Subject: Plug-in power supply for our next rack server

Hello,

We need a 750 W hot-swap power supply for a new rack server. Two sit side by side and share the load. If one fails, the other carries the server until a technician swaps the dead one, without tools and with the server running. We expect 300,000 a year.

It takes 100 to 240 V AC through our standard C13 cords and gives 12 V at 62.5 A, plus 2 A of standby. It must ride through a 10 ms mains dip and waste no more than 60 W at full load on 230 V. Cooling air enters at the connector end, at up to 35 °C, and leaves into the aisle no more than 20 K warmer, on any mains voltage.

The bay is fixed: 86.5 mm wide and 40.5 mm high inside. The body may reach 198 mm behind the front plane. Our connector takes a 1.6 mm card edge, 14 to 72 mm from the left side, with its underside 5 mm above the floor and its tip 206 mm back. It has 22 contacts a face at 2.54 mm. The bay's left wall has a retaining slot 9.5 to 19.5 mm behind the front plane, 25 mm high, centred 18 mm up. Nothing may stand more than 50 mm into the aisle, the tied-up cord aside. Mass: 1.1 kg at most.

A closed unit must stay in against a 120 N pull, and release with no more than 10 N of thumb force. It must not come out while the cord is plugged in, and the cord must not work loose. Whatever releases a live part is orange in our servers. A passer-by must see whether the unit is good or faulty.

Safety is to IEC 62368-1, with 0.1 ohm at most from earth pin to case, and emissions to class A.

The factory cost should stay under 45 euros. Our plant presses sheet metal and assembles electronics. It has no paint line, and the only welding is spot welding.

Regards,
Server hardware purchasing

# The design

**What has to share the front**

The front face is the hard part. An inlet, a fan, something to pull on and a release all have to fit in 86 mm, so I start there.

For air, the worst case is low mains. I allow 80 W of loss at full load on 100 V. A rise of 20 K needs 80 / (1.2 x 1005 x 20) = 0.0033 m3/s, or 3.3 l/s, and I aim for 15 K, which takes 4.4 l/s. A 40 x 28 mm fan moves about 11 l/s in free air, which leaves room for a crowded case. But a 40 mm fan doesn't fit inside a closed box in a 40.5 mm bay. A 36 mm fan would, with 81% of the area. I keep the 40 mm fan and notch floor and roof round it, so that it uses the full height. The rest of the case is 38.5 mm high, which leaves room above it for earth contacts.

Across the width, an upright inlet has a flange 30.6 mm wide. With 5.6 mm for the latch, 8 for the handle, 41 for the fan with its gaps and 3.5 for the right side, that makes 88.7 mm. Turned on its side the flange is 23.4 mm wide, and everything fits in 86.

**Letting go, but not with the cord in**

A sliding bolt with a coil spring would work, but it needs a slide, a spring and a guide. The cost aim favours one leaf of 0.6 mm stainless spring steel, riveted inside the left wall. Two ears bent from its edges stand about 2 mm out of the case. Their ramps ride over the bay wall on the way in, and their square front edges hold against a pull. The bay pushes on the ears outside the leaf's own plane, which presses the leaf against the case wall and not out of the slot.

The leaf's front end jogs inward to an orange tab beside the inlet. Treated as a cantilever from the first rivet, it needs about 7 N and 6 mm at the tab to bring the ears flush. The front panel's edge, 4.2 mm from the leaf, stops it near 8 N. At that load the section through the first rivet hole sees 8 x 55.75 / 1.04 = 430 MPa. The hole's edge may see 1.9 times that, some 820 MPa, and full-hard 301 strip yields at 965.

The tab's inner face lies at x = 9.9 mm. The inlet's recess starts at 11.15, so even a plug no wider than its own nose leaves at most 1.5 mm of travel where 6 are needed. The cord itself is the interlock.

**A handle that is also the lamp**

The handle stands out 37 mm between inlet and fan. Separate light pipes would add two mouldings, so I make the handle of clear polycarbonate and set a green LED in one foot and an amber one in the other. A 120 N pull at mid-bar, with the ends taken as free to turn, gives 120 x 28.4 / 4 = 852 Nmm, or about 40 MPa in the 4.2 x 8 mm bar after draft and rounding. Polycarbonate yields near 60. A hook-and-loop strap round the bar ties the cord.

Thin sheet alone is a poor seat for this handle. Behind the panel I put a channel that stands between floor and roof. The handle's screws pass through both sheets, and the inlet snaps into the channel's window. Two screws tie the channel to the floor and one to the roof.

**The case**

With no paint line, and seams that must conduct, precoated galvanised steel is the natural choice. Painted steel would also need masking at every joint. The base is 1.0 mm, because it carries the board and the pull. The cover is 0.8 mm, which saves about 40 g. At this volume progressive dies pay. They ask for one thickness per piece, inside radii equal to the thickness, and extruded collars where screws need thread. The front panel is pressed, then trimmed and pierced. Its hub is raised 1.5 mm, and the guard's openings are about 10 mm wide at most, so a 12 mm test finger gets only its tapered tip in. That the tip stays short of the blades, which start 11 mm behind the panel's face, is to be tested.

Base and cover overlap along both sides. Two arched stainless fingers on the cover stand 2.7 mm proud and touch the bay's roof.

**Power and heat**

Plain Schottky diodes at 62.5 A and 0.5 V would lose 31 W, half the allowance. So I use synchronous switches behind a resonant half-bridge, fed by a 400 V boost stage. ORing switches at the output keep a failed unit off the shared 12 V. Small board parts such as these aren't drawn. For the dip, 470 uF falling from 400 to 340 V gives 10.4 J. At about 800 W, standby included, that lasts 13 ms. The capacitor is 25 x 55 mm and has to lie down.

The boost choke is 33 mm across. Standing on the board it would reach 39.6 mm, above the roof. Hung 3.3 mm into a notch in the board, it ends at 36.3.

Five power devices share one aluminium extrusion: 13 + 7 + 3.5 + 2 x 3.5 = 30.5 W. Its fins run along the air. The easy way for the air would be past the capacitor, so a film baffle shuts that lane. The rectifier sits at the back and sheds its heat through a soft pad into the floor.

From the transformer's centre tap, 62.5 A goes down a 1.5 x 9 mm copper bar at 4.6 A/mm2. The heat sink is live and ends only 1.6 mm under the roof, so flame-retardant film lines the roof as well as the floor and the lower walls.

Tab and handle are injection moulded, the tab straight onto the leaf. Films and pad are die-cut. Fan, inlet, semiconductors, strap, grommets and most screws are bought in catalogue sizes; the magnetics and the fan's shoulder screws are made to order.

**Putting it together**

Posts and earth stud are pressed into the base, then liner and pads go in. The board, complete with sink, baffle and busbar, drops in from above and is screwed down. The front is built on its own: panel and channel spot-welded, then handle, inlet and fan. It slides on and takes two screws from below. Earth lug and plugs follow. The cover comes last, with latch, earth fingers and roof film already on it, and takes six screws. Labels and strap finish the unit.

**Check against the brief**

- Bay: met. The unit is 86 x 40 mm; only catch and earth fingers reach further, as they must. The catch, 10 to 18 mm back and 22 mm high, fits the retaining slot. The floor's rear ears end at 197 mm.
- Card edge: size met, 14 to 72 mm, tip at 206; its contacts aren't drawn, and their layout and share of the 62.5 A must still be worked out.
- Into the aisle: met, 45 mm with the strap wound on.
- Mass: about 950 g estimated, to be weighed.
- Output and standby on 100 to 240 V, load sharing, live swapping, 60 W of loss: to be tested. I expect 48 W on 230 V. On 100 V the inlet takes about 8.5 A of its 10.
- Dip: missed with a weak capacitor, and to be tested. It is 13 ms from a full 400 V, and 10.4 with a capacitor 20% low; ripple on the 400 V and ageing can use up what is left. Starting 8 V lower, in the ripple's trough, the weak capacitor lasts only about 9 ms. Before release the bulk capacitor must be made larger, with ripple and ageing allowed for, which takes board length. The model still has the 470 uF capacitor.
- Air: direction met, in through the rear grille and out by the fan. 20 K: to be tested; 15 K at 4.4 l/s. The boost switch may run near 115 °C with 35 °C air, the figure I trust least, so it must be measured on 100 V before release.
- Release force: about 7 N, 8 N at the stop, to be tested. Tool-free and orange: met.
- Holding 120 N: to be tested on the whole path, from the ears and rivets to the handle's screws.
- No removal with the cord in: met by geometry. The price is a tight fit: a plug body wider than 18.8 mm touches the tab, so every cord in use must be tried, and the tab made thinner if one binds.
- Cord retention: by the strap, once it is tied; to be tested.
- Status light: both colours provided; visibility to be tested.
- IEC 62368-1, 0.1 ohm and class A: to be tested.
- 45 euros: not costed, which has to be done before dies are ordered. The one-piece leaf latch, the handle that doubles as lamp, precoated strip and stock parts serve it.
- 300,000 a year: the dies and moulds are chosen for it.

design.py (build123d, millimetres) builds the pieces and their assembly, and ends with product, the parts list, where each made piece names the folder of its shop programs. Part 1 of 2:

FILE: design.py
"""750 W hot-swap server power supply. Unless a piece says otherwise, its x and y start at the case's left front corner."""
from math import radians, sin, tan

from build123d import *


# Case
WIDTH, LENGTH, HEIGHT = 86, 195, 38.5
BASE_T, COVER_T = 1, 0.8  # each sheet's inside bend radius is its thickness
CEILING = HEIGHT - COVER_T
EDGE_R = 0.5
LOW_WALL, TALL_WALL_Y = 6.5, 53  # the base's left wall ducks under the latch
WALL_SLOTS, SLOT_L, WALL_TAB_L = (100, 175), 18, 10
SIDES_END, FLANGE_Z = 189, 26.5
KEY_X, KEY_W = 17.5, 10
VENT, VENT_PITCH, VENT_COUNT, VENT_Z, GRILLE_Z = (4.8, 4), (6, 5.2), (13, 5), 22.3, 8.5
GRILLE_TABS, GRILLE_TAB_W, FLOOR_EAR = (8, 78), 5, 2  # the grille's feet stand in slots of the floor
PANEL_FLANGE = 14
PANEL_TOP, PANEL_NICK = 38.2, (19, 20, 2.3)  # where the panel's top edge steps down; the nick under the inlet
CORNER_SLOT = (3, 7.5)
THREAD, CSK_D, CSK_HOLE, CLINCH_HOLE = 3, 5, 3.9, 4.2
COLLAR_H = {COVER_T: 1, BASE_T: 1.1}
ROOF_SCREW = (33.8, 6.2)
FLOOR_SCREWS = [(37, 8), (12, 8)]
LEFT_SCREWS, LEFT_SCREW_Z = (69, 183), 11
RIGHT_SCREWS, RIGHT_SCREW_Z = (8, 80, 183), 31.5
EARTH_STUD = (35.5, 22)

# Fan seat: 40 mm fan, holes on a 32 mm square
FAN, FAN_DEPTH, FAN_PITCH, FAN_X, FAN_GAP = 40, 28, 32, 62, 0.5
FAN_Z = FAN / 2
GROMMET_D, GROMMET_WAIST, GROMMET_LIP, GROMMET_SQUEEZE = 8, 5.3, 1, 0.2  # each lip is squeezed from 1.2 to 1
FAN_HOLE, FAN_SCREW_D, FAN_SCREW_L = 3.5, 4, 12
FAN_SHOULDER = 4.5  # seats on the fan and so sets the grommet's squeeze
FAN_Y = BASE_T + GROMMET_LIP
GUARD_D, GUARD_FLATS, GUARD_HUB, SPOKE, GUARD_R = 40.6, 37.6, 20.5, 2.4, 2
DOME_D, DOME_H = 30, 1.5
FAN_HUB, FAN_WIRES_Z = 21, 11.5

# Inlet: IEC 60320 C14, snap-in, on its side
INLET_X, INLET_Z = 19.3, 18.7
INLET_FLANGE, INLET_CUT, INLET_RECESS = (23.4, 30.6), (19.8, 27.4), (16.3, 24.25)
INLET_PROUD, INLET_DEPTH, INLET_BACK = 3, 17, 17
BRACKET_X, BRACKET_FLANGE = (5.9, 41.5), 12  # a channel behind the panel, which frames the inlet and backs the handle
INLET_GRIP, INLET_GAP = 2 * BASE_T, 0.3  # the inlet snaps into the bracket's window; panel and cover stand clear of its body
BARB, BARB_W, BARBS_X = 0.8, 4, (-6, 6)
PIN_PITCH, EARTH_OFF, EARTH_LEAD, PIN_TIP, PIN_L = 14, 4, 3, 1.5, 24

# Latch
LATCH_Z, LEAF_T, LEAF_R, LEAF_W, NECK_W, LEAF_END = 18, 0.6, 2.4, 20, 13, 51.5
LEAF_X = COVER_T + LEAF_T / 2
JOG_Y, LEAF_TIP, LEAF_ROOT = -5, -19, 37  # the jog swings past the inlet's flange as the leaf bends
CATCH_ROOT, CATCH_TIP, CATCH_OUT, CATCH_ANGLE = 18, 10, 2.2, 45  # two ears, bent out from the edges of the neck
CATCH_WINDOW = (6.3, 11.5)  # above and below the leaf's middle
PIP_Y, PIP_D, PIP_H = 3, 2, 0.3  # presses on the wall, so that the leaf is under load at rest
RIVETS, RIVET_D, RIVET_HOLE, RIVET_HEAD = (41, 48), 2.5, 2.6, 3.7
TAB_X, TAB_Y, TAB_T, TAB_L, TAB_H = 7.4, -7, 5, 15.5, 18
WINDOW_X, WINDOW_Z, WINDOW_SEAM = 5.6, (11, 29.3), 22
LATCH_SWING = 6.4  # up to the window's edge

# Handle and strap
HANDLE_X, HANDLE_Z, HANDLE_W, HANDLE_H, HANDLE_OUT = 37, 19.3, 8, 32.6, 37
BAR, FOOT_H, FOOT_L, HANDLE_R = 4.2, 12, 12, 6
HANDLE_SCREW_DZ, LED_DZ, LED_SLOT = 12.7, 7.3, (2.4, 5)
STRAP_W, STRAP_T, STRAP_TURNS = 12, 1.3, 4

# Earth spring and labels
FINGERS, FINGER_W, SPRING_T, SPRING_END = (19.3, 30.3), 5.4, 0.3, 54
FINGER_WINDOW, FINGER_Y = (6.6, 14.6), 36.3
LABEL_T, RATING_LABEL, RATING_Y, WARNING_SIDE, WARNING_AT, HUB_LABEL = 0.1, (72, 130), 122, 16.5, (25.2, 14.4), 19.5

# Electronics
BOARD_T, BOARD_Z, LINER_T, LINER_H = 1.6, 5, 0.4, 26
ROOF_LINER, ROOF_LINER_Y = (78, 108), 112
PADS, PAD_D, PAD_H = [(26, 98), (72.5, 86)], 10, 3.8  # they carry the middle of the board
GAP_PAD, GAP_PAD_AT = (40, 8), (61, 160)  # leads the rectifier's heat into the floor
BOARD_TOP = BOARD_Z + BOARD_T
BOARD_X, BOARD_Y = (3, 83.5), (33, 193)
TONGUE_X, TONGUE_END = (14, 72), 206
POSTS = [(7.5, 38), (79, 48.5), (7.5, 189), (79, 189)]
CARD_X, CARD_Y, CARD_L, CARD_H, HEADER_Z = 4.5, 94, 40, 27, 3
SINK_X, SINK_Y, SINK_L, SINK_H, SPINE = 54, 61, 73, 29.5, 4.5
FIN, FIN_PITCH, FINS = 1.2, 3.8, ((7, -15.5), (2, 7))  # count from the top, and reach from the devices' face
SINK_FOOT, UNDERCUT = (11, 6.7), (3, 5)  # the foot stands back from the devices' pads, for creepage
SINK_SCREWS = [(47, 78), (47, 129)]
DEVICE_HOLE_Z, DEVICE_T, BRIDGE_T = 15.6, 2.7, 3.5  # the screws end between two fins
BULK_X, BULK_Y, BULK_D, BULK_L, FILTER_D, FILTER_W = 21.5, 88.5, 25, 55, 22, 13
BOOST_AT, BOOST_D, BOOST_W, BOOST_DROP, BOOST_NOTCH = (72.5, 107.5), 33, 18, 3.3, (19, 22)  # the wound ring hangs in a notch of the board
BAFFLE_X, BAFFLE_TOP, SLEEVE_D, SLEEVE_Z = (3, 37.5), 36.8, 3.6, 33.3
SLEEVES = (BULK_X + 2.6, BULK_X - 2.6)  # those of fan and LEDs lie along the top of the bulk capacitor
BAR_X, BAR_T, BAR_W, BAR_Y, BAR_Z = 60.5, 1.5, 9, (162, 181.5), 5  # busbar from the transformer's centre tap to the shunts
TO220 = [(2.6, -2.54), (6.6, 0), (2.6, 2.54)]  # the drain lead is formed forward for creepage
LEADS = {  # lead diameter, and each lead's place about the part's origin
    "Bridge": (1.2, [(2.2, 5.08 * (k - 1.5)) for k in range(4)]),
    "Boost switch": (0.9, TO220),
    "Leg switch": (0.9, TO220),
    "Boost diode": (0.9, TO220[::2]),
    "Thermistor": (0.5, [(1.5, -1), (1.5, 1)]),
    "Filter choke": (1, [(-4, -7.5), (4, -7.5), (4, 7.5), (-4, 7.5)]),
    "Boost choke": (1.2, [(6, -13.5), (-6, -13.5)]),
    "Bulk capacitor": (1.5, [(5, BULK_L / 2 + 3), (-5, BULK_L / 2 + 3)]),
    "Transformer": (1.8, [(-5, -11), (7, -11), *[(x, 4) for x in (-15, -11, -7, 7, 11, 15)]]),
    "Bias transformer": (0.7, [(-2, -7), (-6.5, -7), (3, -7), (6, -7), (-3, 7), (3, 7)]),
    "Gate transformer": (0.7, [(-5.5, -7), (-3, -7), (3, -7), (5.5, -7), (-2.5, 7), (2.5, 7)]),
    "Current transformer": (0.7, [(1.3, -7), (-1.3, -7), (-1.3, 7), (1.3, 7)]),
    "Card header": (0.7, [(0, 2.54 * (k - 4.5)) for k in range(10)]),
}
SITES = {
    "Bridge": [(SINK_X, 73)], "Boost switch": [(SINK_X, 93)], "Boost diode": [(SINK_X, 104.5)], "Leg switch": [(SINK_X, 117), (SINK_X, 128)],
    "Thermistor": [(SINK_X, 86)], "Filter choke": [(36.5, 48.5), (62.5, 48.5)], "Boost choke": [BOOST_AT], "Bulk capacitor": [(BULK_X, BULK_Y)],
    "Transformer": [(61, 150)], "Bias transformer": [(12, 145)], "Gate transformer": [(38, 145)], "Current transformer": [(80.6, 145)],
    "Card header": [(CARD_X + BOARD_T + 1.5, CARD_Y)],
}
DEVICES = {"Bridge": BRIDGE_T, "Boost switch": DEVICE_T, "Boost diode": DEVICE_T, "Leg switch": DEVICE_T}  # thickness under the screw
LEAD_PLAY = 0.3
BAR_SLOT_AT, BAR_SLOT = (BAR_X, BAR_Y[1] - BAR_W / 2), (BAR_T + LEAD_PLAY, BAR_W + BAR_T + LEAD_PLAY)
MAINS_PLUG, FAN_PLUG, LED_PLUG = (8.6, 52.3), (25.5, 167.5), (25.5, 160.5)

ON_FLOOR = (Align.CENTER, Align.CENTER, Align.MIN)
HANGING = (Align.CENTER, Align.CENTER, Align.MAX)
FAN_HOLES = [(FAN_X + i * FAN_PITCH / 2, FAN_Z + k * FAN_PITCH / 2) for i in (-1, 1) for k in (-1, 1)]


def span(u0, u1, v0, v1, r=0, mode=Mode.ADD):
    """A rectangle between two pairs of coordinates, in the open sketch."""
    with Locations(((u0 + u1) / 2, (v0 + v1) / 2)):
        RectangleRounded(u1 - u0, v1 - v0, r, mode=mode) if r else Rectangle(u1 - u0, v1 - v0, mode=mode)


def section(points, t, r):
    """The section of a bent sheet along its middle line, with inside radius r."""
    with BuildSketch() as sketch:
        with BuildLine():
            FilletPolyline(points, radius=[x + t / 2 for x in r] if isinstance(r, list) else r + t / 2)
        trace(line_width=t)
    return sketch.sketch


def facing(x, y, z, way):
    """A place whose z axis points that way."""
    return Plane((x, y, z), z_dir=way).location


def countersink(places, t, d=CSK_D, hole=CSK_HOLE):
    with Locations(*places):
        CounterSinkHole(hole / 2, d / 2, depth=t, counter_sink_angle=90)


def tapped_collars(places, t):
    """Extruded and tapped holes, each placed on the sheet's far face."""
    with Locations(*places):
        Cylinder((THREAD + t) / 2, t + COLLAR_H[t], align=HANGING)
        Hole(THREAD / 2, t + COLLAR_H[t])


def make_base():
    t, left = BASE_T, COVER_T
    with BuildPart() as base:
        with BuildSketch(Plane.XZ):
            add(section([(left + t / 2, HEIGHT), (left + t / 2, t / 2), (WIDTH - t / 2, t / 2), (WIDTH - t / 2, CEILING)], t, t))
        extrude(amount=-LENGTH)
        with BuildSketch():  # ears for the grille's slots
            for x in GRILLE_TABS:
                span(x - GRILLE_TAB_W / 2 - FLOOR_EAR, x + GRILLE_TAB_W / 2 + FLOOR_EAR, LENGTH - FLOOR_EAR, LENGTH + FLOOR_EAR, 1)
        extrude(amount=t)
        with BuildSketch(Plane.YZ):  # left wall: low at the latch, with two tabs for the cover
            span(-1, TALL_WALL_Y, LOW_WALL, HEIGHT + 1, 1 - EDGE_R)
            span(0, LENGTH, CEILING - 1, HEIGHT)
            for y in WALL_SLOTS:
                span(y - WALL_TAB_L / 2, y + WALL_TAB_L / 2, 0, HEIGHT - 0.2, EDGE_R, Mode.SUBTRACT)
        extrude(amount=left + t, mode=Mode.SUBTRACT)
        with BuildSketch():  # those slots, and room for the fan and the panel's flange
            with Locations(*[(x, LENGTH - COVER_T / 2) for x in GRILLE_TABS]):
                Rectangle(GRILLE_TAB_W + 0.8, COVER_T + 0.4)
            span(FAN_X - FAN / 2 - FAN_GAP, FAN_X + FAN / 2 + FAN_GAP, -1, FAN_Y + FAN_DEPTH + FAN_GAP, EDGE_R)
            span(FAN_X, WIDTH, 0, PANEL_FLANGE + 0.2)
        extrude(amount=HEIGHT, mode=Mode.SUBTRACT)
        with Locations(*POSTS):
            Hole(CLINCH_HOLE / 2, t)
        with Locations(EARTH_STUD):
            Hole(THREAD / 2, t)
        countersink([*[facing(*at, 0, (0, 0, -1)) for at in FLOOR_SCREWS], *[facing(WIDTH, y, RIGHT_SCREW_Z, (1, 0, 0)) for y in RIGHT_SCREWS[1:]]], t)
        tapped_collars([facing(left, y, LEFT_SCREW_Z, (-1, 0, 0)) for y in LEFT_SCREWS], t)
    return base.part


def make_cover():
    t = COVER_T
    mid, bend, right = HEIGHT - t / 2, 2 * t, WIDTH - BASE_T
    inlet_left, inlet_right = INLET_X - INLET_CUT[0] / 2 - INLET_GAP, INLET_X + INLET_CUT[0] / 2
    lip = (BASE_T - t) / 2  # midway between the inlet's flange and the bracket
    with BuildPart() as cover:
        with BuildSketch(Plane.XZ):
            add(section([(t / 2, 0), (t / 2, mid), (right - t / 2, mid), (right - t / 2, FLANGE_Z)], t, t))
        extrude(amount=-SIDES_END)
        with BuildSketch(Plane.XY.offset(HEIGHT)):  # room for the lip's bend, its reliefs, and slots for the base's tabs
            span(0, inlet_right, 0, lip + bend)
            span(inlet_right, inlet_right + t, 0, lip + bend + t / 2)
            for y in WALL_SLOTS:
                span(0, t + BASE_T + 0.2, y - SLOT_L / 2, y + SLOT_L / 2)
        extrude(amount=-bend, mode=Mode.SUBTRACT)
        with BuildSketch(Plane.XY.offset(HEIGHT)):  # notch round the fan
            span(FAN_X - FAN / 2 - FAN_GAP, FAN_X + FAN / 2 + FAN_GAP, -1, FAN_Y + FAN_DEPTH + FAN_GAP, EDGE_R)
            span(FAN_X, WIDTH, 0, 2 * BASE_T)
        extrude(amount=-HEIGHT, mode=Mode.SUBTRACT)
        with BuildSketch(Plane.YZ.offset(bend)):  # front lip
            add(section([(2 * bend, mid), (lip + t / 2, mid), (lip + t / 2, HEIGHT - 2 * bend)], t, t))
        extrude(amount=inlet_right - bend)
        with BuildSketch(Plane.XZ.offset(-lip)):
            span(t + 0.4, inlet_right, INLET_Z + INLET_CUT[1] / 2 + INLET_GAP, HEIGHT - bend)
            span(t + 0.4, inlet_left, WINDOW_Z[1], HEIGHT - bend)
            span(WINDOW_X, inlet_left, WINDOW_SEAM, HEIGHT - bend)
        extrude(amount=-t)
        with BuildSketch(Plane.YZ.offset(2.6)):  # rear grille
            add(section([(SIDES_END, mid), (LENGTH - t / 2, mid), (LENGTH - t / 2, BASE_T + 0.2)], t, t))
        extrude(amount=WIDTH - 2 * 2.6)
        with BuildSketch(Plane.XZ.offset(-LENGTH)):
            for x in GRILLE_TABS:
                span(x - GRILLE_TAB_W / 2, x + GRILLE_TAB_W / 2, 0.1, GRILLE_Z, EDGE_R)
        extrude(amount=t)
        with BuildSketch(Plane.XZ.offset(-LENGTH)):
            with Locations((WIDTH / 2, VENT_Z)):
                with GridLocations(*VENT_PITCH, *VENT_COUNT):
                    RectangleRounded(*VENT, EDGE_R)
            span(TONGUE_X[0] - 1, TONGUE_X[1] + 1, 0, GRILLE_Z, EDGE_R)
            span(KEY_X - KEY_W / 2, KEY_X + KEY_W / 2, HEIGHT - 2, HEIGHT)
        extrude(amount=3, mode=Mode.SUBTRACT)
        with BuildSketch(Plane.XY.offset(HEIGHT)):  # windows for the earth fingers
            with Locations(*[(x, FINGER_Y) for x in FINGERS]):
                RectangleRounded(*FINGER_WINDOW, EDGE_R)
        extrude(amount=-t, mode=Mode.SUBTRACT)
        with BuildSketch(Plane.YZ):  # windows for the catch
            for s in (1, -1):
                span(CATCH_TIP - 0.6, CATCH_ROOT + 1, *sorted(LATCH_Z + s * z for z in CATCH_WINDOW), EDGE_R)
        extrude(amount=t, mode=Mode.SUBTRACT)
        countersink([facing(*ROOF_SCREW, HEIGHT, (0, 0, 1)), *[facing(0, y, LEFT_SCREW_Z, (-1, 0, 0)) for y in LEFT_SCREWS]], t)
        countersink([facing(0, y, LATCH_Z, (-1, 0, 0)) for y in RIVETS], t, RIVET_HEAD, RIVET_HOLE)
        tapped_collars([facing(right, y, RIGHT_SCREW_Z, (1, 0, 0)) for y in RIGHT_SCREWS], t)
    return cover.part


def guard_windows():
    """The four openings of the fan guard, in x and z."""
    with BuildSketch() as guard:
        with Locations((FAN_X, FAN_Z)):
            Circle(GUARD_D / 2)
            Rectangle(GUARD_FLATS, GUARD_FLATS, mode=Mode.INTERSECT)
            Circle(GUARD_HUB / 2, mode=Mode.SUBTRACT)
            for angle in (45, -45):
                Rectangle(2 * FAN, SPOKE, rotation=angle, mode=Mode.SUBTRACT)
        fillet(guard.vertices(), GUARD_R)
    return guard.sketch


def panel_form():
    """The front panel as pressed and trimmed, before it is pierced."""
    t, fan_left = BASE_T, FAN_X - FAN / 2 - FAN_GAP
    foot = t + 0.2  # clear of the floor, on which the bracket stands
    bend, (half_w, half_h) = 2 * t, (size / 2 + INLET_GAP for size in INLET_CUT)
    with BuildPart() as panel:
        with BuildSketch(Plane.XZ):
            span(COVER_T + t + 0.2, WIDTH - bend, foot, WINDOW_Z[0], 1)
            span(WINDOW_X, INLET_X, 2 * t, WINDOW_SEAM - 0.2)
            span(INLET_X, WIDTH - bend, foot, CEILING - bend)
            span(INLET_X, PANEL_TOP, foot, CEILING - 0.2)
            span(fan_left, FAN_X + FAN / 2, 0, FAN, 1)
            span(FAN_X, WIDTH - bend, 0, CEILING - 0.2, 1)
            span(FAN_X, WIDTH - bend, t, CEILING - 0.2)
            span(INLET_X - half_w, INLET_X + half_w, INLET_Z - half_h, HEIGHT, mode=Mode.SUBTRACT)
            with Locations(*[(INLET_X + x, INLET_Z) for x in BARBS_X]):  # the barbs pass
                Rectangle(BARB_W + 1, INLET_CUT[1] + 2 * BARB + 0.2, mode=Mode.SUBTRACT)
            span(*PANEL_NICK[:2], 0, PANEL_NICK[2], mode=Mode.SUBTRACT)
        extrude(amount=-t)
        with BuildSketch(Plane.XY.offset(t)):
            add(section([(WIDTH - 3 * t, t / 2), (WIDTH - t / 2, t / 2), (WIDTH - t / 2, PANEL_FLANGE)], t, t))
        extrude(amount=CEILING - 0.2 - t)
        for y, mode in ((0, Mode.ADD), (t, Mode.SUBTRACT)):  # the guard's hub stands clear of the fan
            with Locations(facing(FAN_X, y, FAN_Z, (0, -1, 0))):
                Cone(DOME_D / 2 + 2 * DOME_H, DOME_D / 2, DOME_H, align=ON_FLOOR, mode=mode)
    return panel.part


def panel_holes():
    """Diameter, x and z of the round holes in the panel's face."""
    return [*[(GROMMET_WAIST, x, z) for x, z in FAN_HOLES], *[(3.2, HANDLE_X, HANDLE_Z + s * HANDLE_SCREW_DZ) for s in (1, -1)]]


def panel_windows():
    """The guard's openings, and slots that keep the LEDs' leads off the steel."""
    with BuildSketch() as windows:
        add(guard_windows())
        with Locations(*[(HANDLE_X, HANDLE_Z + s * LED_DZ) for s in (1, -1)]):
            RectangleRounded(*LED_SLOT, 1)
    return windows.sketch


def make_front_panel():
    with BuildPart() as panel:
        add(panel_form())
        with BuildSketch(Plane.XZ):
            add(panel_windows())
            for d, x, z in panel_holes():
                with Locations((x, z)):
                    Circle(d / 2)
        extrude(amount=2 * DOME_H, both=True, mode=Mode.SUBTRACT)
        with BuildSketch(Plane.YZ.offset(WIDTH)):  # slot in the corner
            span(-1, CORNER_SLOT[0], FAN_Z - CORNER_SLOT[1] / 2, FAN_Z + CORNER_SLOT[1] / 2)
        extrude(amount=-1.2 * BASE_T, mode=Mode.SUBTRACT)
        countersink([facing(WIDTH, RIGHT_SCREWS[0], RIGHT_SCREW_Z, (1, 0, 0))], BASE_T)
    return panel.part


def make_inlet_bracket():
    t, y = BASE_T, 1.5 * BASE_T
    with BuildPart() as bracket:
        with BuildSketch(Plane.YZ.offset(BRACKET_X[0])):
            add(section([(BRACKET_FLANGE, 1.5 * t), (y, 1.5 * t), (y, CEILING - t / 2), (BRACKET_FLANGE, CEILING - t / 2)], t, t))
        extrude(amount=BRACKET_X[1] - BRACKET_X[0])
        with BuildSketch(Plane.XZ):  # the top flange ends where the panel steps down
            span(PANEL_TOP, WIDTH, CEILING - 2.6 * t, FAN, EDGE_R)
        extrude(amount=-BRACKET_FLANGE, mode=Mode.SUBTRACT)
        with BuildSketch(Plane.XZ.offset(-t)):
            with Locations((INLET_X, INLET_Z)):
                RectangleRounded(*INLET_CUT, EDGE_R)
            with Locations(*[(HANDLE_X, HANDLE_Z + s * LED_DZ) for s in (1, -1)]):
                RectangleRounded(*LED_SLOT, 1)
            with Locations(*[(HANDLE_X, HANDLE_Z + s * HANDLE_SCREW_DZ) for s in (1, -1)]):
                Circle(3.2 / 2)
        extrude(amount=-t, mode=Mode.SUBTRACT)
        tapped_collars([facing(*ROOF_SCREW, CEILING, (0, 0, 1)), *[facing(*at, t, (0, 0, -1)) for at in FLOOR_SCREWS]], t)
    return bracket.part


def make_catch():
    """One ear of the leaf. Its square front edge runs right down to the leaf and holds; its ramp leads into the bay."""
    angle, mid_r = radians(CATCH_ANGLE), LEAF_R + LEAF_T / 2
    bent = mid_r * tan(angle / 2)
    corner, length = NECK_W / 2 + bent, (LEAF_X + CATCH_OUT) / sin(angle) - LEAF_T / 2 / tan(angle)
    slope = Plane((LEAF_X, 0, corner), x_dir=(0, 1, 0), z_dir=(1, 0, 0)).rotated((0, -CATCH_ANGLE, 0))
    tip = slope.from_local_coords((0, length))
    with BuildPart() as ear:
        with BuildSketch(Plane.XZ.offset(-CATCH_TIP)):
            add(section([(LEAF_X, 0), (LEAF_X, corner), (tip.X, tip.Z)], LEAF_T, LEAF_R))
        extrude(amount=CATCH_TIP - CATCH_ROOT)
        with BuildSketch(slope):
            Polygon((CATCH_TIP + 1.2, length), (CATCH_ROOT, bent + 0.1), (CATCH_ROOT, length), align=None)
        extrude(amount=LEAF_T, both=True, mode=Mode.SUBTRACT)
    return ear.part

def leaf_form():
    """The leaf as cut and bent, without its pip. Its origin lies at the height of its middle."""
    shoulder = CATCH_ROOT + 2.5
    with BuildPart() as leaf:
        with BuildSketch():
            add(section([(LEAF_X, LEAF_END), (LEAF_X, JOG_Y), (TAB_X, JOG_Y), (TAB_X, LEAF_TIP)], LEAF_T, LEAF_R))
        extrude(amount=LEAF_W / 2, both=True)
        with BuildSketch(Plane.YZ) as outline:
            span(LEAF_TIP, LEAF_ROOT, -NECK_W / 2, NECK_W / 2, 2)
            span(shoulder, LEAF_END, -LEAF_W / 2, LEAF_W / 2, 2)
            fillet(outline.vertices().filter_by(lambda v: abs(v.X - shoulder) < 0.01 and abs(v.Y) < NECK_W / 2 + 0.01), 1)
            with Locations(*[(y, 0) for y in RIVETS], (TAB_Y - TAB_L / 2, 0)):  # rivet holes, and a key for the tab
                Circle(RIVET_HOLE / 2, mode=Mode.SUBTRACT)
        extrude(amount=2 * TAB_X, mode=Mode.INTERSECT)
        add(make_catch())
        mirror(make_catch(), Plane.XY)
    return leaf.part


def make_latch_leaf():
    with BuildPart() as leaf:
        add(leaf_form())
        for x, mode in ((COVER_T, Mode.ADD), (COVER_T + LEAF_T, Mode.SUBTRACT)):
            with Locations(facing(x, PIP_Y, 0, (-1, 0, 0))):
                Cone(PIP_D / 2 + PIP_H, PIP_D / 2, PIP_H, align=ON_FLOOR, mode=mode)
    return leaf.part


def make_latch_tab():
    """Shares the leaf's origin."""
    dish_r, dish = 30, 0.6
    with BuildPart() as tab:
        with BuildSketch(Plane.YZ.offset(TAB_X)) as outline:
            span(TAB_Y - TAB_L, TAB_Y, -TAB_H / 2, TAB_H / 2)
            fillet(outline.vertices().group_by(Axis.X)[0], 4.5)
            fillet(outline.vertices().group_by(Axis.X)[-1], 1.2)
        extrude(amount=TAB_T / 2, both=True, taper=2)
        fillet([e for f in tab.faces().filter_by(Axis.X) for e in f.edges()], 0.8)
        with Locations(*[(TAB_X + s * (TAB_T / 2 + dish_r - dish), TAB_Y - TAB_L / 2, 0) for s in (1, -1)]):
            Sphere(dish_r, rotation=(0, 0, 90), mode=Mode.SUBTRACT)
        add(make_latch_leaf(), mode=Mode.SUBTRACT)
    return tab.part


def make_handle():
    """Its origin lies on the panel, midway between its feet."""
    top = HANDLE_H / 2
    with BuildPart() as handle:
        with BuildSketch(Plane.YZ) as outline:
            span(-HANDLE_OUT, 3, -top, top)
            fillet(outline.vertices().group_by(Axis.X)[0], HANDLE_R)
            half = [(3, top - FOOT_H), (-6, top - FOOT_H), (-FOOT_L, top - BAR), (BAR - HANDLE_OUT, top - BAR)]
            Polygon(*half, *[(y, -z) for y, z in half[::-1]], align=None, mode=Mode.SUBTRACT)
            fillet(outline.vertices().filter_by(lambda v: v.X < 0 and abs(v.Y) < top - BAR + 0.1 and v.X > -HANDLE_OUT + 1), 2.5)
        extrude(amount=HANDLE_W / 2, both=True, taper=1)
        fillet([e for f in handle.faces().filter_by(Axis.X) for e in f.edges()], 1)
        split(bisect_by=Plane.XZ, keep=Keep.TOP)
        for s in (1, -1):
            with Locations(facing(0, 0, s * HANDLE_SCREW_DZ, (0, 1, 0))):
                Hole(2.3 / 2, 9.5)
            with Locations(facing(0, 0, s * LED_DZ, (0, 1, 0))):  # the LED's rim is shut in between foot and panel
                CounterBoreHole(3.2 / 2, 4 / 2, 1.05, 5.4)
    return handle.part


def make_earth_spring():
    """Its fingers press on the bay's roof with 2 to 4 N each. Its foot is welded under the cover, and its tips lie under it."""
    z, front, root = CEILING - SPRING_T / 2, FINGER_Y - FINGER_WINDOW[1] / 2, FINGER_Y + FINGER_WINDOW[1] / 2
    with BuildPart() as spring:
        for x in FINGERS:
            with BuildSketch(Plane.YZ.offset(x)):
                arch = [(SPRING_END - 1, z), (root - 0.6, z), (FINGER_Y, z + 5.4), (front + 0.6, z), (front - 1.5, z)]
                add(section(arch, SPRING_T, [4 * SPRING_T, 6.5, 4 * SPRING_T]))
            extrude(amount=FINGER_W / 2, both=True)
        with BuildSketch(Plane.XY.offset(CEILING)):
            span(FINGERS[0] - FINGER_W, FINGERS[1] + FINGER_W, root + 4, SPRING_END, 1)
        extrude(amount=-SPRING_T)
    return spring.part


def make_liner():
    t, left, right = LINER_T, COVER_T + BASE_T + LINER_T / 2, WIDTH - BASE_T - LINER_T / 2
    start = BOARD_Y[0] - 2
    with BuildPart() as liner:
        with BuildSketch(Plane.XZ.offset(-start)):
            add(section([(left, LINER_H), (left, BASE_T + t / 2), (right, BASE_T + t / 2), (right, LINER_H)], t, BASE_T - t))
        extrude(amount=start - BOARD_Y[1] - 1)
        with BuildSketch(Plane.YZ):
            span(0, TALL_WALL_Y, LOW_WALL, HEIGHT, 1)
            with Locations(*[(y, LEFT_SCREW_Z) for y in LEFT_SCREWS]):
                Circle(2.3)
        extrude(amount=left + t, mode=Mode.SUBTRACT)
        with BuildSketch():
            with Locations(*POSTS):
                Circle(2.3)
            with Locations(GAP_PAD_AT):
                RectangleRounded(GAP_PAD[0] + 1, GAP_PAD[1] + 1, 1)
        extrude(amount=BOARD_Z, mode=Mode.SUBTRACT)
    return liner.part


def make_roof_liner():
    with BuildPart() as liner:
        with BuildSketch():
            RectangleRounded(*ROOF_LINER, 2)
        extrude(amount=LINER_T)
    return liner.part


def make_gap_pad():
    with BuildPart() as pad:
        with BuildSketch():
            RectangleRounded(*GAP_PAD, 1)
        extrude(amount=BOARD_Z - BASE_T)
    return pad.part


def make_air_baffle():
    """It shuts the lane round the bulk capacitor, so that the air takes the fins, and its notches hold the sleeves. Its y is the case's z."""
    with BuildPart() as baffle:
        with BuildSketch():
            span(*BAFFLE_X, BOARD_TOP + 0.3, BAFFLE_TOP, 1)
            for x in SLEEVES:
                span(x - SLEEVE_D / 2, x + SLEEVE_D / 2, SLEEVE_Z - SLEEVE_D / 2, HEIGHT, 1.5, Mode.SUBTRACT)
        extrude(amount=LINER_T)
    return baffle.part


def make_busbar():
    """Its x and y are the case's y and z, counted from the board's top."""
    with BuildPart() as bar:
        with BuildSketch() as outline:
            span(*BAR_Y, BAR_Z, BAR_Z + BAR_W)
            span(BAR_Y[1] - BAR_W, BAR_Y[1], -BOARD_T - 1, BAR_Z + BAR_W)
            fillet(outline.vertices(), 0.8)
        extrude(amount=BAR_T)
    return bar.part


def make_rating_label():
    with BuildPart() as label:
        with BuildSketch():
            RectangleRounded(*RATING_LABEL, 2)
        extrude(amount=LABEL_T)
    return label.part


def make_warning_label():
    with BuildPart() as label:
        with BuildSketch() as outline:
            Triangle(a=WARNING_SIDE, b=WARNING_SIDE, c=WARNING_SIDE)
            fillet(outline.vertices(), 0.6)
        extrude(amount=LABEL_T)
    return label.part


def make_hub_label():
    with BuildPart() as label:
        Cylinder(HUB_LABEL / 2, LABEL_T, align=ON_FLOOR)
    return label.part


def sink_section():
    """In x and z, from the board's top and the face that carries the devices."""
    with BuildSketch() as profile:
        span(-SPINE, 0, UNDERCUT[1], SINK_H)
        span(-SINK_FOOT[0], -UNDERCUT[0], 0, SINK_FOOT[1])
        for count, reach in FINS:
            for k in range(count):
                span(*sorted((0, reach)), SINK_H - k * FIN_PITCH - FIN, SINK_H - k * FIN_PITCH)
        fillet(profile.vertices(), EDGE_R)
    return profile.sketch


DEVICE_HOLES = [(0, y - SINK_Y, DEVICE_HOLE_Z) for device in DEVICES for _, y in SITES[device]]
FOOT_HOLES = [(x - SINK_X, y - SINK_Y, 0) for x, y in SINK_SCREWS]


def make_heat_sink():
    """One bar for all five devices. Its origin lies at the front of their face."""
    with BuildPart() as sink:
        with BuildSketch(Plane.XZ):
            add(sink_section())
        extrude(amount=-SINK_L)
        with Locations(*[facing(*at, (1, 0, 0)) for at in DEVICE_HOLES]):
            Hole(THREAD / 2, SPINE + 1.5)
        with Locations(*[facing(*at, (0, 0, -1)) for at in FOOT_HOLES]):
            Hole(THREAD / 2, SINK_FOOT[1])
    return sink.part


def make_main_board():
    with BuildPart() as board:
        with BuildSketch() as outline:
            span(*BOARD_X, *BOARD_Y)
            span(*TONGUE_X, BOARD_Y[1], TONGUE_END)
            span(BOOST_AT[0] - BOOST_NOTCH[0] / 2, WIDTH, BOOST_AT[1] - BOOST_NOTCH[1] / 2, BOOST_AT[1] + BOOST_NOTCH[1] / 2, mode=Mode.SUBTRACT)
            fillet(outline.vertices(), 1)
            with Locations(*POSTS, *SINK_SCREWS):
                Circle(3.2 / 2, mode=Mode.SUBTRACT)
            for name, (d, leads) in LEADS.items():
                with Locations(*[(x + u, y + v) for x, y in SITES[name] for u, v in leads]):
                    Circle((d + LEAD_PLAY) / 2, mode=Mode.SUBTRACT)
            with Locations(BAR_SLOT_AT):
                SlotOverall(*BAR_SLOT[::-1], rotation=90, mode=Mode.SUBTRACT)
        extrude(amount=BOARD_T)
    return board.part


def make_control_board():
    """Its origin lies in the middle of its lower edge."""
    d, leads = LEADS["Card header"]
    with BuildPart() as board:
        with BuildSketch():
            span(-CARD_L / 2, CARD_L / 2, 0, CARD_H, 1)
            with Locations(*[(v, HEADER_Z) for _, v in leads]):
                Circle((d + LEAD_PLAY) / 2, mode=Mode.SUBTRACT)
        extrude(amount=BOARD_T)
    return board.part


# Bought parts. Those on the board stand on z = 0.
def leads(name, top):
    d, places = LEADS[name]
    with Locations(*[(u, v, top) for u, v in places]):
        Cylinder(d / 2, top + BOARD_T + 1, align=HANGING)


def make_bridge():
    with BuildPart() as bridge:
        with BuildSketch(Plane.YZ):
            span(-11, 11, 3, 21.5, 1)
            with Locations((0, DEVICE_HOLE_Z)):
                Circle(1.7, mode=Mode.SUBTRACT)
        extrude(amount=BRIDGE_T)
        leads("Bridge", 4)
    return bridge.part


def make_to220(name):
    """A fully insulated TO-220F."""
    with BuildPart() as device:
        with BuildSketch(Plane.YZ):
            span(-5, 5, 3, DEVICE_HOLE_Z + 3.2)
            with Locations((0, DEVICE_HOLE_Z)):
                Circle(1.6, mode=Mode.SUBTRACT)
        extrude(amount=DEVICE_T)
        with BuildSketch(Plane.YZ):
            span(-5, 5, 3, DEVICE_HOLE_Z - 3.4)
        extrude(amount=4.6)
        leads(name, 3.5)
        if len(LEADS[name][1]) == 3:
            with Locations((4.8, 0, 3.2)):
                Box(4.6, 1, 0.8)
    return device.part


def make_thermistor():
    with BuildPart() as bead:
        with Locations((1.5, 0, 8)):
            Box(3, 3.2, 5, align=ON_FLOOR)
        fillet(bead.edges(), 0.6)
        leads("Thermistor", 9)
    return bead.part


def make_choke(name, d, w, base, drop):
    """A wound ring standing in a base plate."""
    with BuildPart() as choke:
        with Locations((0, 0, d / 2 - drop)):
            Cylinder(d / 2, w, rotation=(0, 90, 0))
            Cylinder(d / 6, w, rotation=(0, 90, 0), mode=Mode.SUBTRACT)
        fillet(choke.edges().filter_by(GeomType.CIRCLE), d / 7)
        Box(w, base, 2, align=ON_FLOOR)
        leads(name, 1)
    return choke.part


def make_bulk_capacitor():
    d, places = LEADS["Bulk capacitor"]
    with BuildPart() as capacitor:
        with Locations((0, 0, BULK_D / 2)):
            Cylinder(BULK_D / 2, BULK_L, rotation=(90, 0, 0))
        fillet(capacitor.edges().filter_by(GeomType.CIRCLE), 1.5)
        with Locations(*[(u, v - 1.5, BULK_D / 2) for u, v in places]):
            Box(d + 0.2, 5, d)
        leads("Bulk capacitor", BULK_D / 2)
    return capacitor.part


def make_transformer(name, w, l, h):
    """A bobbin's base, the winding, and the core round it."""
    with BuildPart() as transformer:
        Box(w, l, 2, align=ON_FLOOR)
        with Locations((0, 0, h / 2 + 0.5)):
            Cylinder(h / 2 - 0.5, 0.55 * l, rotation=(90, 0, 0))
            Box(w, 0.85 * l, 0.55 * h)
        leads(name, 1)
    return transformer.part


def make_main_transformer():
    """Its centre tap comes out at the back as a tab of foils, beside the busbar."""
    x, y = SITES["Transformer"][0]
    with BuildPart() as transformer:
        add(make_transformer("Transformer", 33, 27, 29))
        with BuildSketch(Plane.YZ.offset(BAR_X + BAR_T / 2 - x)):
            span(0, BAR_Y[0] + 3 * BAR_T - y, BAR_Z, BAR_Z + BAR_W)
        extrude(amount=1.2)
    return transformer.part


def make_upright_transformer(name, w, l, h):
    """Its winding stands upright, to be narrow."""
    with BuildPart() as transformer:
        Box(w, l, 2, align=ON_FLOOR)
        Cylinder(0.45 * w, 0.85 * h, align=ON_FLOOR)
        Box(0.36 * w, l, h, align=ON_FLOOR)
        leads(name, 1)
    return transformer.part


def make_current_transformer():
    with BuildPart() as transformer:
        Box(5, 17, 13, align=ON_FLOOR)
        fillet(transformer.edges().filter_by(Axis.X).group_by(Axis.Z)[-1], 5)
        leads("Current transformer", 1)
    return transformer.part


def make_card_header():
    d, places = LEADS["Card header"]
    with BuildPart() as header:
        Box(2.5, 2.54 * len(places), 2.2, align=ON_FLOOR)
        leads("Card header", HEADER_Z)
        with Locations(*[facing(d / 2, v, HEADER_Z, (-1, 0, 0)) for _, v in places]):
            Cylinder(d / 2 - 0.02, 4.2, align=ON_FLOOR)
    return header.part


def make_fan_frame():
    """Its axis is z; the outlet face lies on z = 0 and the fan reaches down from it."""
    flange = 4
    with BuildPart() as frame:
        with BuildSketch():
            RectangleRounded(FAN, FAN, 3)
        extrude(amount=-FAN_DEPTH)
        with BuildSketch(Plane.XY.offset(-flange)):  # waist between the corner pillars
            Rectangle(FAN, FAN_PITCH - 1)
            Rectangle(FAN_PITCH - 1, FAN)
            Circle(FAN / 2 + 0.2, mode=Mode.SUBTRACT)
        extrude(amount=2 * flange - FAN_DEPTH, mode=Mode.SUBTRACT)
        Hole(FAN / 2 - 1, FAN_DEPTH)
        with GridLocations(FAN_PITCH, FAN_PITCH, 2, 2):
            Hole(FAN_HOLE / 2, FAN_DEPTH)
        Cylinder(FAN_HUB / 2, 7, align=HANGING)
        Cylinder(1.5, 20, align=HANGING)
        with Locations((FAN / 2 - 2, FAN_WIRES_Z - FAN_Z - 1.5, 0)):  # notch for the wires
            Box(6, 4.4, 3, align=HANGING, mode=Mode.SUBTRACT)
        with PolarLocations(14.3, 7, start_angle=-5):  # guide vanes
            with Locations((0, 0, -3.6)):
                Box(9.4, 0.8, 6, rotation=(25, 0, 20))
    return frame.part


def make_fan_rotor():
    with BuildPart() as rotor:
        with Locations((0, 0, -17.5)):
            with PolarLocations(13, 5):
                Box(12, 0.9, 22, rotation=(-42, 0, 0))
            Cylinder(FAN / 2 - 1.6, 19, mode=Mode.INTERSECT)
            Cylinder(10, 20)
        Hole(1.55, 20.1)
    return rotor.part


def inlet_cavity(w, h):
    """The C14 outline, with its two cut corners on the earth pin's side."""
    with BuildSketch() as cavity:
        Rectangle(w, h)
        chamfer(cavity.vertices().group_by(Axis.X)[-1], 4.5)
        fillet(cavity.vertices().group_by(Axis.X)[0], 3)
    return cavity.sketch


# Line, neutral and earth, as x, z and lead: with earth on the right, IEC 60320 has line on top
INLET_PINS = [(-EARTH_OFF / 2, PIN_PITCH / 2, 0), (-EARTH_OFF / 2, -PIN_PITCH / 2, 0), (EARTH_OFF / 2, 0, EARTH_LEAD)]


def make_inlet():
    """Its origin lies on the panel's face."""
    w, h = INLET_CUT[0] - 0.1, INLET_CUT[1] - 0.1
    with BuildPart() as inlet:
        with BuildSketch(Plane.XZ):
            RectangleRounded(*INLET_FLANGE, 0.8)
        extrude(amount=INLET_PROUD)
        fillet(inlet.edges().group_by(Axis.Y)[0], 0.4)
        with BuildSketch(Plane.XZ):
            RectangleRounded(w, h, 1)
        extrude(amount=-INLET_BACK)
        with BuildSketch(*[Plane.YZ.offset(x) for x in BARBS_X]):  # four snap barbs, next to the bracket's flanges
            Polygon((INLET_GRIP, -h / 2 - BARB), (INLET_GRIP + 4, -h / 2), (INLET_GRIP + 4, h / 2), (INLET_GRIP, h / 2 + BARB), align=None)
        extrude(amount=BARB_W / 2, both=True)
        with BuildSketch(Plane.XZ.offset(INLET_PROUD)):
            add(inlet_cavity(*INLET_RECESS))
        extrude(amount=-INLET_DEPTH, mode=Mode.SUBTRACT)
        with Locations(*[(x, INLET_BACK, z) for x, z, _ in INLET_PINS]):
            Box(4, 10, 2, mode=Mode.SUBTRACT)
    return inlet.part


def make_inlet_pin():
    with BuildPart() as pin:
        Box(4, PIN_L, 2, align=(Align.CENTER, Align.MIN, Align.CENTER))
        chamfer(pin.edges().group_by(Axis.Y)[0], 0.5)
    return pin.part


def make_strap():
    """Hook-and-loop tape, wound tight in half turns."""
    step, core = (STRAP_T + 0.05) / 2, 4.2
    with BuildPart() as strap:
        with BuildSketch():
            with BuildLine():
                for k in range(2 * STRAP_TURNS):
                    CenterArc((0, step * (k % 2 - 0.5)), core + STRAP_T / 2 + (k + 0.5) * step, 90 + 180 * k, 180)
            trace(line_width=STRAP_T)
        extrude(amount=STRAP_W / 2, both=True)
    return strap.part


def make_grommet():
    with BuildPart() as grommet:
        Cylinder(GROMMET_D / 2, BASE_T + 2 * (GROMMET_LIP + GROMMET_SQUEEZE))
        fillet(grommet.edges().filter_by(GeomType.CIRCLE), 0.4)
        Cylinder(GROMMET_D, BASE_T, mode=Mode.SUBTRACT)
        Cylinder(GROMMET_WAIST / 2, BASE_T)
        Hole(FAN_SHOULDER / 2)
    return grommet.part


def cross_recess(top, across, depth):
    with Locations((0, 0, top)):
        for turn in (0, 90):
            Box(across, across / 4.5, depth, rotation=(0, 0, turn), align=HANGING, mode=Mode.SUBTRACT)


def make_pan_screw(d, length, head, high):
    with BuildPart() as screw:
        Cylinder(head / 2, high, align=ON_FLOOR)
        fillet(screw.edges().group_by(Axis.Z)[-1], high / 2)
        cross_recess(high, 0.6 * head, 0.7 * high)
        Cylinder(d / 2, length, align=HANGING)
    return screw.part


def make_fan_screw():
    with BuildPart() as screw:
        add(make_pan_screw(FAN_SCREW_D, FAN_SCREW_L, 6.2, 2.2))
        Cylinder(FAN_SHOULDER / 2, FAN_Y + GROMMET_LIP, align=HANGING)
    return screw.part


def make_case_screw():
    with BuildPart() as screw:
        Cone(CSK_HOLE / 2, CSK_D / 2, (CSK_D - CSK_HOLE) / 2, align=HANGING)
        Cylinder(THREAD / 2, 3.5, align=HANGING)
        cross_recess(0, 2.4, 1.2)
    return screw.part


def make_rivet():
    grip = COVER_T + LEAF_T
    with BuildPart() as rivet:
        Cone(RIVET_D / 2, RIVET_HEAD / 2, (RIVET_HEAD - RIVET_D) / 2, align=HANGING)
        Cylinder(RIVET_D / 2, grip, align=HANGING)
        with Locations((0, 0, -grip)):
            Cylinder(2, 1, align=HANGING)
    return rivet.part


def make_ring(outside, bore, high):
    with BuildPart() as ring:
        Cylinder(outside / 2, high, align=ON_FLOOR)
        if bore:
            Hole(bore / 2)
    return ring.part


def make_nut():
    with BuildPart() as nut:
        with BuildSketch():
            RegularPolygon(5.5 / 2, 6, major_radius=False)
            Circle(THREAD / 2, mode=Mode.SUBTRACT)
        extrude(amount=2.4)
    return nut.part


def make_ring_lug():
    with BuildPart() as lug:
        Cylinder(3, 0.8, align=ON_FLOOR)
        with Locations((-4, 0, 0)):
            Box(8, 3, 0.8, align=ON_FLOOR)
        with Locations((-7.5, 0, 1.7)):
            Cylinder(1.6, 5, rotation=(0, 90, 0))
        Hole(3.2 / 2)
    return lug.part


def make_pad():
    with BuildPart() as pad:
        Cylinder(PAD_D / 2, PAD_H, align=ON_FLOOR)
        fillet(pad.edges().group_by(Axis.Z)[-1], 1)
    return pad.part


def make_led():
    with BuildPart() as led:
        Cylinder(1.5, 5.15, align=ON_FLOOR)
        fillet(led.edges().group_by(Axis.Z)[-1], 1.4)
        Cylinder(1.9, 1, align=ON_FLOOR)
        Box(3, 0.5, 4, align=HANGING)  # both leads
    return led.part


def on_board(name):
    return [Location((x, y, BOARD_TOP)) for x, y in SITES[name]]


if __name__ == "__main__":
    FRONT, REAR, UP, DOWN, LEFT, RIGHT = (0, -1, 0), (0, 1, 0), (0, 0, 1), (0, 0, -1), (-1, 0, 0), (1, 0, 0)
    case_screw, short_screw, device_screw = make_case_screw(), make_pan_screw(3, 6, 5.6, 2.4), make_pan_screw(3, 8, 5.6, 2.4)
    fan_place = Plane((FAN_X, FAN_Y, FAN_Z), x_dir=RIGHT, z_dir=FRONT).location
    case_places = [*[facing(*at, 0, DOWN) for at in FLOOR_SCREWS], facing(*ROOF_SCREW, HEIGHT, UP),
                   *[facing(0, y, LEFT_SCREW_Z, LEFT) for y in LEFT_SCREWS], *[facing(WIDTH, y, RIGHT_SCREW_Z, RIGHT) for y in RIGHT_SCREWS]]

    device_places = [facing(x + t, y, BOARD_TOP + DEVICE_HOLE_Z, RIGHT) for name, t in DEVICES.items() for x, y in SITES[name]]
    assembly = Compound(children=[
        Location() * make_base(),  # Base-1
        Location() * make_cover(),  # Cover-1
        Location() * make_front_panel(),  # Front panel-1
        Location() * make_inlet_bracket(),  # Inlet bracket-1
        Location((0, 0, LATCH_Z)) * make_latch_leaf(),  # Latch leaf-1
        Location((0, 0, LATCH_Z)) * make_latch_tab(),  # Latch tab-1
        *[facing(0, y, LATCH_Z, LEFT) * make_rivet() for y in RIVETS],  # Rivet
        Location() * make_earth_spring(),  # Earth spring-1
        Location((HANDLE_X, 0, HANDLE_Z)) * make_handle(),  # Handle-1
        *[facing(HANDLE_X, 2 * BASE_T, HANDLE_Z + s * HANDLE_SCREW_DZ, REAR) * make_pan_screw(2.9, 9.5, 5.5, 2.4) for s in (1, -1)],  # Handle screw
        Plane((HANDLE_X, 0, HANDLE_Z + LED_DZ), x_dir=UP, z_dir=FRONT).location * make_led(),  # Green LED-1
        Plane((HANDLE_X, 0, HANDLE_Z - LED_DZ), x_dir=UP, z_dir=FRONT).location * make_led(),  # Amber LED-1
        Location((HANDLE_X, BAR / 2 - HANDLE_OUT, HANDLE_Z + 0.5)) * make_strap(),  # Cord strap-1
        Location((INLET_X, 0, INLET_Z)) * make_inlet(),  # Inlet-1
        *[Location((INLET_X + x, PIN_TIP - lead, INLET_Z + z)) * make_inlet_pin() for x, z, lead in INLET_PINS],  # Inlet pin
        fan_place * make_fan_frame(),  # Fan frame-1
        fan_place * make_fan_rotor(),  # Fan rotor-1
        *[facing(x, BASE_T / 2, z, FRONT) * make_grommet() for x, z in FAN_HOLES],  # Grommet
        *[facing(x, -GROMMET_LIP, z, FRONT) * make_fan_screw() for x, z in FAN_HOLES],  # Fan screw
        *[place * case_screw for place in case_places],  # Case screw
        *[Location(at) * make_ring(CLINCH_HOLE, THREAD, BOARD_Z) for at in POSTS],  # Standoff
        Location(EARTH_STUD) * make_ring(THREAD, 0, 8),  # Earth stud-1
        Location((*EARTH_STUD, BASE_T)) * make_ring(6, 3.2, 0.4),  # Toothed washer-1
        Location((*EARTH_STUD, BASE_T + 0.4)) * make_ring_lug(),  # Earth lug-1
        Location((*EARTH_STUD, BASE_T + 1.2)) * make_nut(),  # Earth nut-1
        Location() * make_liner(),  # Liner-1
        Location((WIDTH / 2, ROOF_LINER_Y, CEILING - LINER_T)) * make_roof_liner(),  # Roof liner-1
        *[Location((*at, BASE_T + LINER_T)) * make_pad() for at in PADS],  # Board pad
        Location((*GAP_PAD_AT, BASE_T)) * make_gap_pad(),  # Gap pad-1
        Location((0, 0, BOARD_Z)) * make_main_board(),  # Main board-1
        *[Location((*at, BOARD_TOP)) * short_screw for at in POSTS],  # Board screw
        Plane((CARD_X, CARD_Y, BOARD_TOP), x_dir=REAR, z_dir=RIGHT).location * make_control_board(),  # Control board-1
        *[at * make_card_header() for at in on_board("Card header")],  # Card header
        Location((SINK_X, SINK_Y, BOARD_TOP)) * make_heat_sink(),  # Heat sink-1
        *[facing(*at, BOARD_Z, DOWN) * short_screw for at in SINK_SCREWS],  # Sink screw
        *[at * make_bridge() for at in on_board("Bridge")],  # Bridge
        *[at * make_to220("Boost switch") for at in on_board("Boost switch")],  # Boost switch
        *[at * make_to220("Boost diode") for at in on_board("Boost diode")],  # Boost diode
        *[at * make_to220("Leg switch") for at in on_board("Leg switch")],  # Leg switch
        *[place * device_screw for place in device_places],  # Device screw
        *[at * make_thermistor() for at in on_board("Thermistor")],  # Thermistor
        *[at * make_choke("Filter choke", FILTER_D, FILTER_W, 19, -1) for at in on_board("Filter choke")],  # Filter choke
        *[at * make_choke("Boost choke", BOOST_D, BOOST_W, 31, BOOST_DROP) for at in on_board("Boost choke")],  # Boost choke
        *[at * make_bulk_capacitor() for at in on_board("Bulk capacitor")],  # Bulk capacitor
        Plane.XZ.offset(BULK_L / 2 - BULK_Y).location * make_air_baffle(),  # Air baffle-1
        *[at * make_main_transformer() for at in on_board("Transformer")],  # Transformer
        Plane((BAR_X - BAR_T / 2, 0, BOARD_TOP), x_dir=REAR, z_dir=RIGHT).location * make_busbar(),  # Busbar-1
        *[at * make_upright_transformer("Bias transformer", 16, 20, 22) for at in on_board("Bias transformer")],  # Bias transformer
        *[at * make_current_transformer() for at in on_board("Current transformer")],  # Current transformer
        *[at * make_transformer("Gate transformer", 12, 17, 11) for at in on_board("Gate transformer")],  # Gate transformer
        Location((WIDTH / 2, RATING_Y, HEIGHT)) * make_rating_label(),  # Rating label-1
        Location((*WARNING_AT, HEIGHT)) * make_warning_label(),  # Warning label-1
        facing(FAN_X, -DOME_H, FAN_Z, FRONT) * make_hub_label(),  # Hub label-1
    ])

    def made(name, material, finish, **more):
        return {name: {"folder": name.lower().replace(" ", "_").replace("-", "_"), "material": material, "finish": finish, **more}}

    def unit(name, material, finish, grams, **more):
        return {"bought": name, "material": material, "finish": finish, "grams": grams, **more}

    def locked_screw(name, length, grams, start=0):
        return unit(f"{name}, with locking patch", "cold-heading steel C10C", "zinc steel", grams,
                    threads=[{"male": True, "d": THREAD, "pitch": 0.5, "from": [0, 0, -start], "to": [0, 0, -length]}])

    def copies(name, *numbers):
        return [f"{name}-{k}" for k in numbers]

    def put(names, way, travel):
        return {"put": names, "from": way, "travel": travel}

    def cable(d, colour, *through):
        return {"d": d, "finish": f"{colour} plastic", "through": [["case", at, way] for at, way in through]}

    STEEL, FAN_NAME = "galvanised steel DX51D", "fan 40 x 28 12 V 7 W 24 CFM 500 Pa, four wires, ball bearings"
    INLET_NAME = "IEC 60320 C14 snap-in inlet 250 V 10 A, for a 2 mm panel"
    soldered = [f"{name}-{k + 1}" for name, sites in SITES.items() for k in range(len(sites))]
    devices = [c for c in soldered if c.rpartition("-")[0] in DEVICES]
    wound = [c for c in soldered if c not in (*devices, "Thermistor-1", "Card header-1")]
    terminals = [(INLET_X + x, PIN_TIP - lead + PIN_L, INLET_Z + z) for x, z, lead in INLET_PINS]
    line, neutral = ([((MAINS_PLUG[0], MAINS_PLUG[1] + s * 3.96, BOARD_TOP + z), DOWN) for z in (23, 12)] for s in (-1, 1))
    # Past the mains parts, the low-voltage wires run in two silicone sleeves with walls of 0.6. These lie in the baffle's notches, clear of the cover,
    # and are tacked to the bulk capacitor with silicone
    fan_side, lane_y = FAN_X + FAN / 2 + 1.3, (BULK_Y - BULK_L / 2, 153)
    fan_lane, led_lane = ([((x, y, SLEEVE_Z), REAR) for y in lane_y] for x in SLEEVES)
    fan_way = [((fan_side - 1.2, 32.2, 11), (-1, 2, 2)), ((72, 35, 31), (-3, 1, 1)), ((44, 49, 32.5), (-2, 1, 0)), *fan_lane]
    led_way = [((HANDLE_X, 12, HANDLE_Z), REAR), ((30, 40, 31.5), (-1, 2, 0)), *led_lane]
    sleeves = [cable(SLEEVE_D, "black", *way) for way in (fan_way, led_way)]
    fan_wires, led_wires = [], []

    def sleeved(way, k):
        return [(tuple(Vector(at) + (Vector(to).cross(Vector(UP)).normalized() * (k % 2 - 0.5) + Vector(UP) * (0.5 - k // 2)) * 0.9), to) for at, to in way]

    for k, colour in enumerate(("red", "yellow", "blue", "black")):
        hub, z, pin_x = Vector(FAN_HUB / 2, 0, 0).rotate(Axis.Y, 18 + 7 * k), FAN_WIRES_Z - k, FAN_PLUG[0] + 2 * ((k + 1) % 4) - 3
        fan_wires.append(cable(0.9, colour, ((FAN_X + hub.X, FAN_Y + 2, FAN_Z + hub.Z), (2, 0, -1)), ((fan_side - 2.6, FAN_Y + 2, z), RIGHT),
                               *[((fan_side, FAN_Y + y, z), REAR) for y in (5, FAN_DEPTH - 2)], *sleeved(fan_way, k),
                               *[((pin_x, FAN_PLUG[1], BOARD_TOP + z), DOWN) for z in (14, 6)]))
    for k, (dz, lead, colour) in enumerate((dz, *lead) for dz in (LED_DZ, -LED_DZ) for lead in ((-1.27, "black"), (1.27, "white"))):
        led_wires.append(cable(0.9, colour, ((HANDLE_X, 4, HANDLE_Z + dz + lead), REAR), *sleeved(led_way, k),
                               *[((LED_PLUG[0] + 1.5 * (k - 1.5), LED_PLUG[1], BOARD_TOP + z), DOWN) for z in (14, 4.5)]))

    product = {
        "name": "750 W hot-swap server power supply",
        "yearly": 300000,
        "part_of": "rack server",
        "pieces": {
            **{k: v for name in ("Base", "Cover", "Front panel", "Inlet bracket") for k, v in made(name, STEEL, "zinc steel").items()},
            **made("Latch leaf", "stainless spring steel 301", "stainless steel", flexible=True),
            **made("Earth spring", "stainless spring steel 301", "stainless steel", flexible=True),
            **made("Latch tab", "PC-ABS V0", "#d9601e plastic"), **made("Handle", "PC V0", "clear"),
            **made("Liner", "PC V0", "black plastic", flexible=True), **made("Roof liner", "PC V0", "black plastic", flexible=True),
            **made("Air baffle", "PC V0", "black plastic", flexible=True),
            **made("Gap pad", "silicone", "#8f9aa6 rubber"),  # a soft, ceramic-filled grade of 5 W/mK
            **made("Heat sink", "aluminium 6063-T6", "aluminium"), **made("Busbar", "copper", "tin"),
            **made("Main board", "FR4", "green plastic"), **made("Control board", "FR4", "green plastic"),
            **made("Rating label", "PET", "#d8d6d2 plastic"), **made("Warning label", "PET", "#d6d02c plastic"), **made("Hub label", "PET", "#9aa0aa plastic"),
            "Fan frame": unit(FAN_NAME, "PBT-GF30 V0", "black plastic", 35), "Fan rotor": unit(FAN_NAME, "PBT-GF30 V0", "black plastic", 14),
            "Inlet": unit(INLET_NAME, "PA6 V0", "black plastic", 6), "Inlet pin": unit(INLET_NAME, "brass C260", "nickel", 1.5),
            "Cord strap": unit("hook-and-loop cable strap 12 x 180", "fabric", "black fabric", 2),
            "Grommet": unit("rubber grommet 4.5 x 5.3 x 8 for 1 mm sheet", "rubber EPDM", "black rubber", 0.1),
            "Board pad": unit("self-adhesive rubber bumper 10 x 3.8", "rubber EPDM", "black rubber", 0.4),
            "Green LED": {"bought": "LED 3", "finish": "clear"}, "Amber LED": {"bought": "LED 3", "finish": "clear"},
            "Bridge": unit("bridge rectifier GBU 25 A 800 V, 13 W loss", "bakelite", "black plastic", 4),
            "Boost switch": unit("MOSFET TO-220F 600 V 60 mOhm, 7 W loss", "bakelite", "black plastic", 2),

            "Boost diode": unit("SiC diode TO-220F 650 V 6 A, 3.5 W loss", "bakelite", "black plastic", 2),
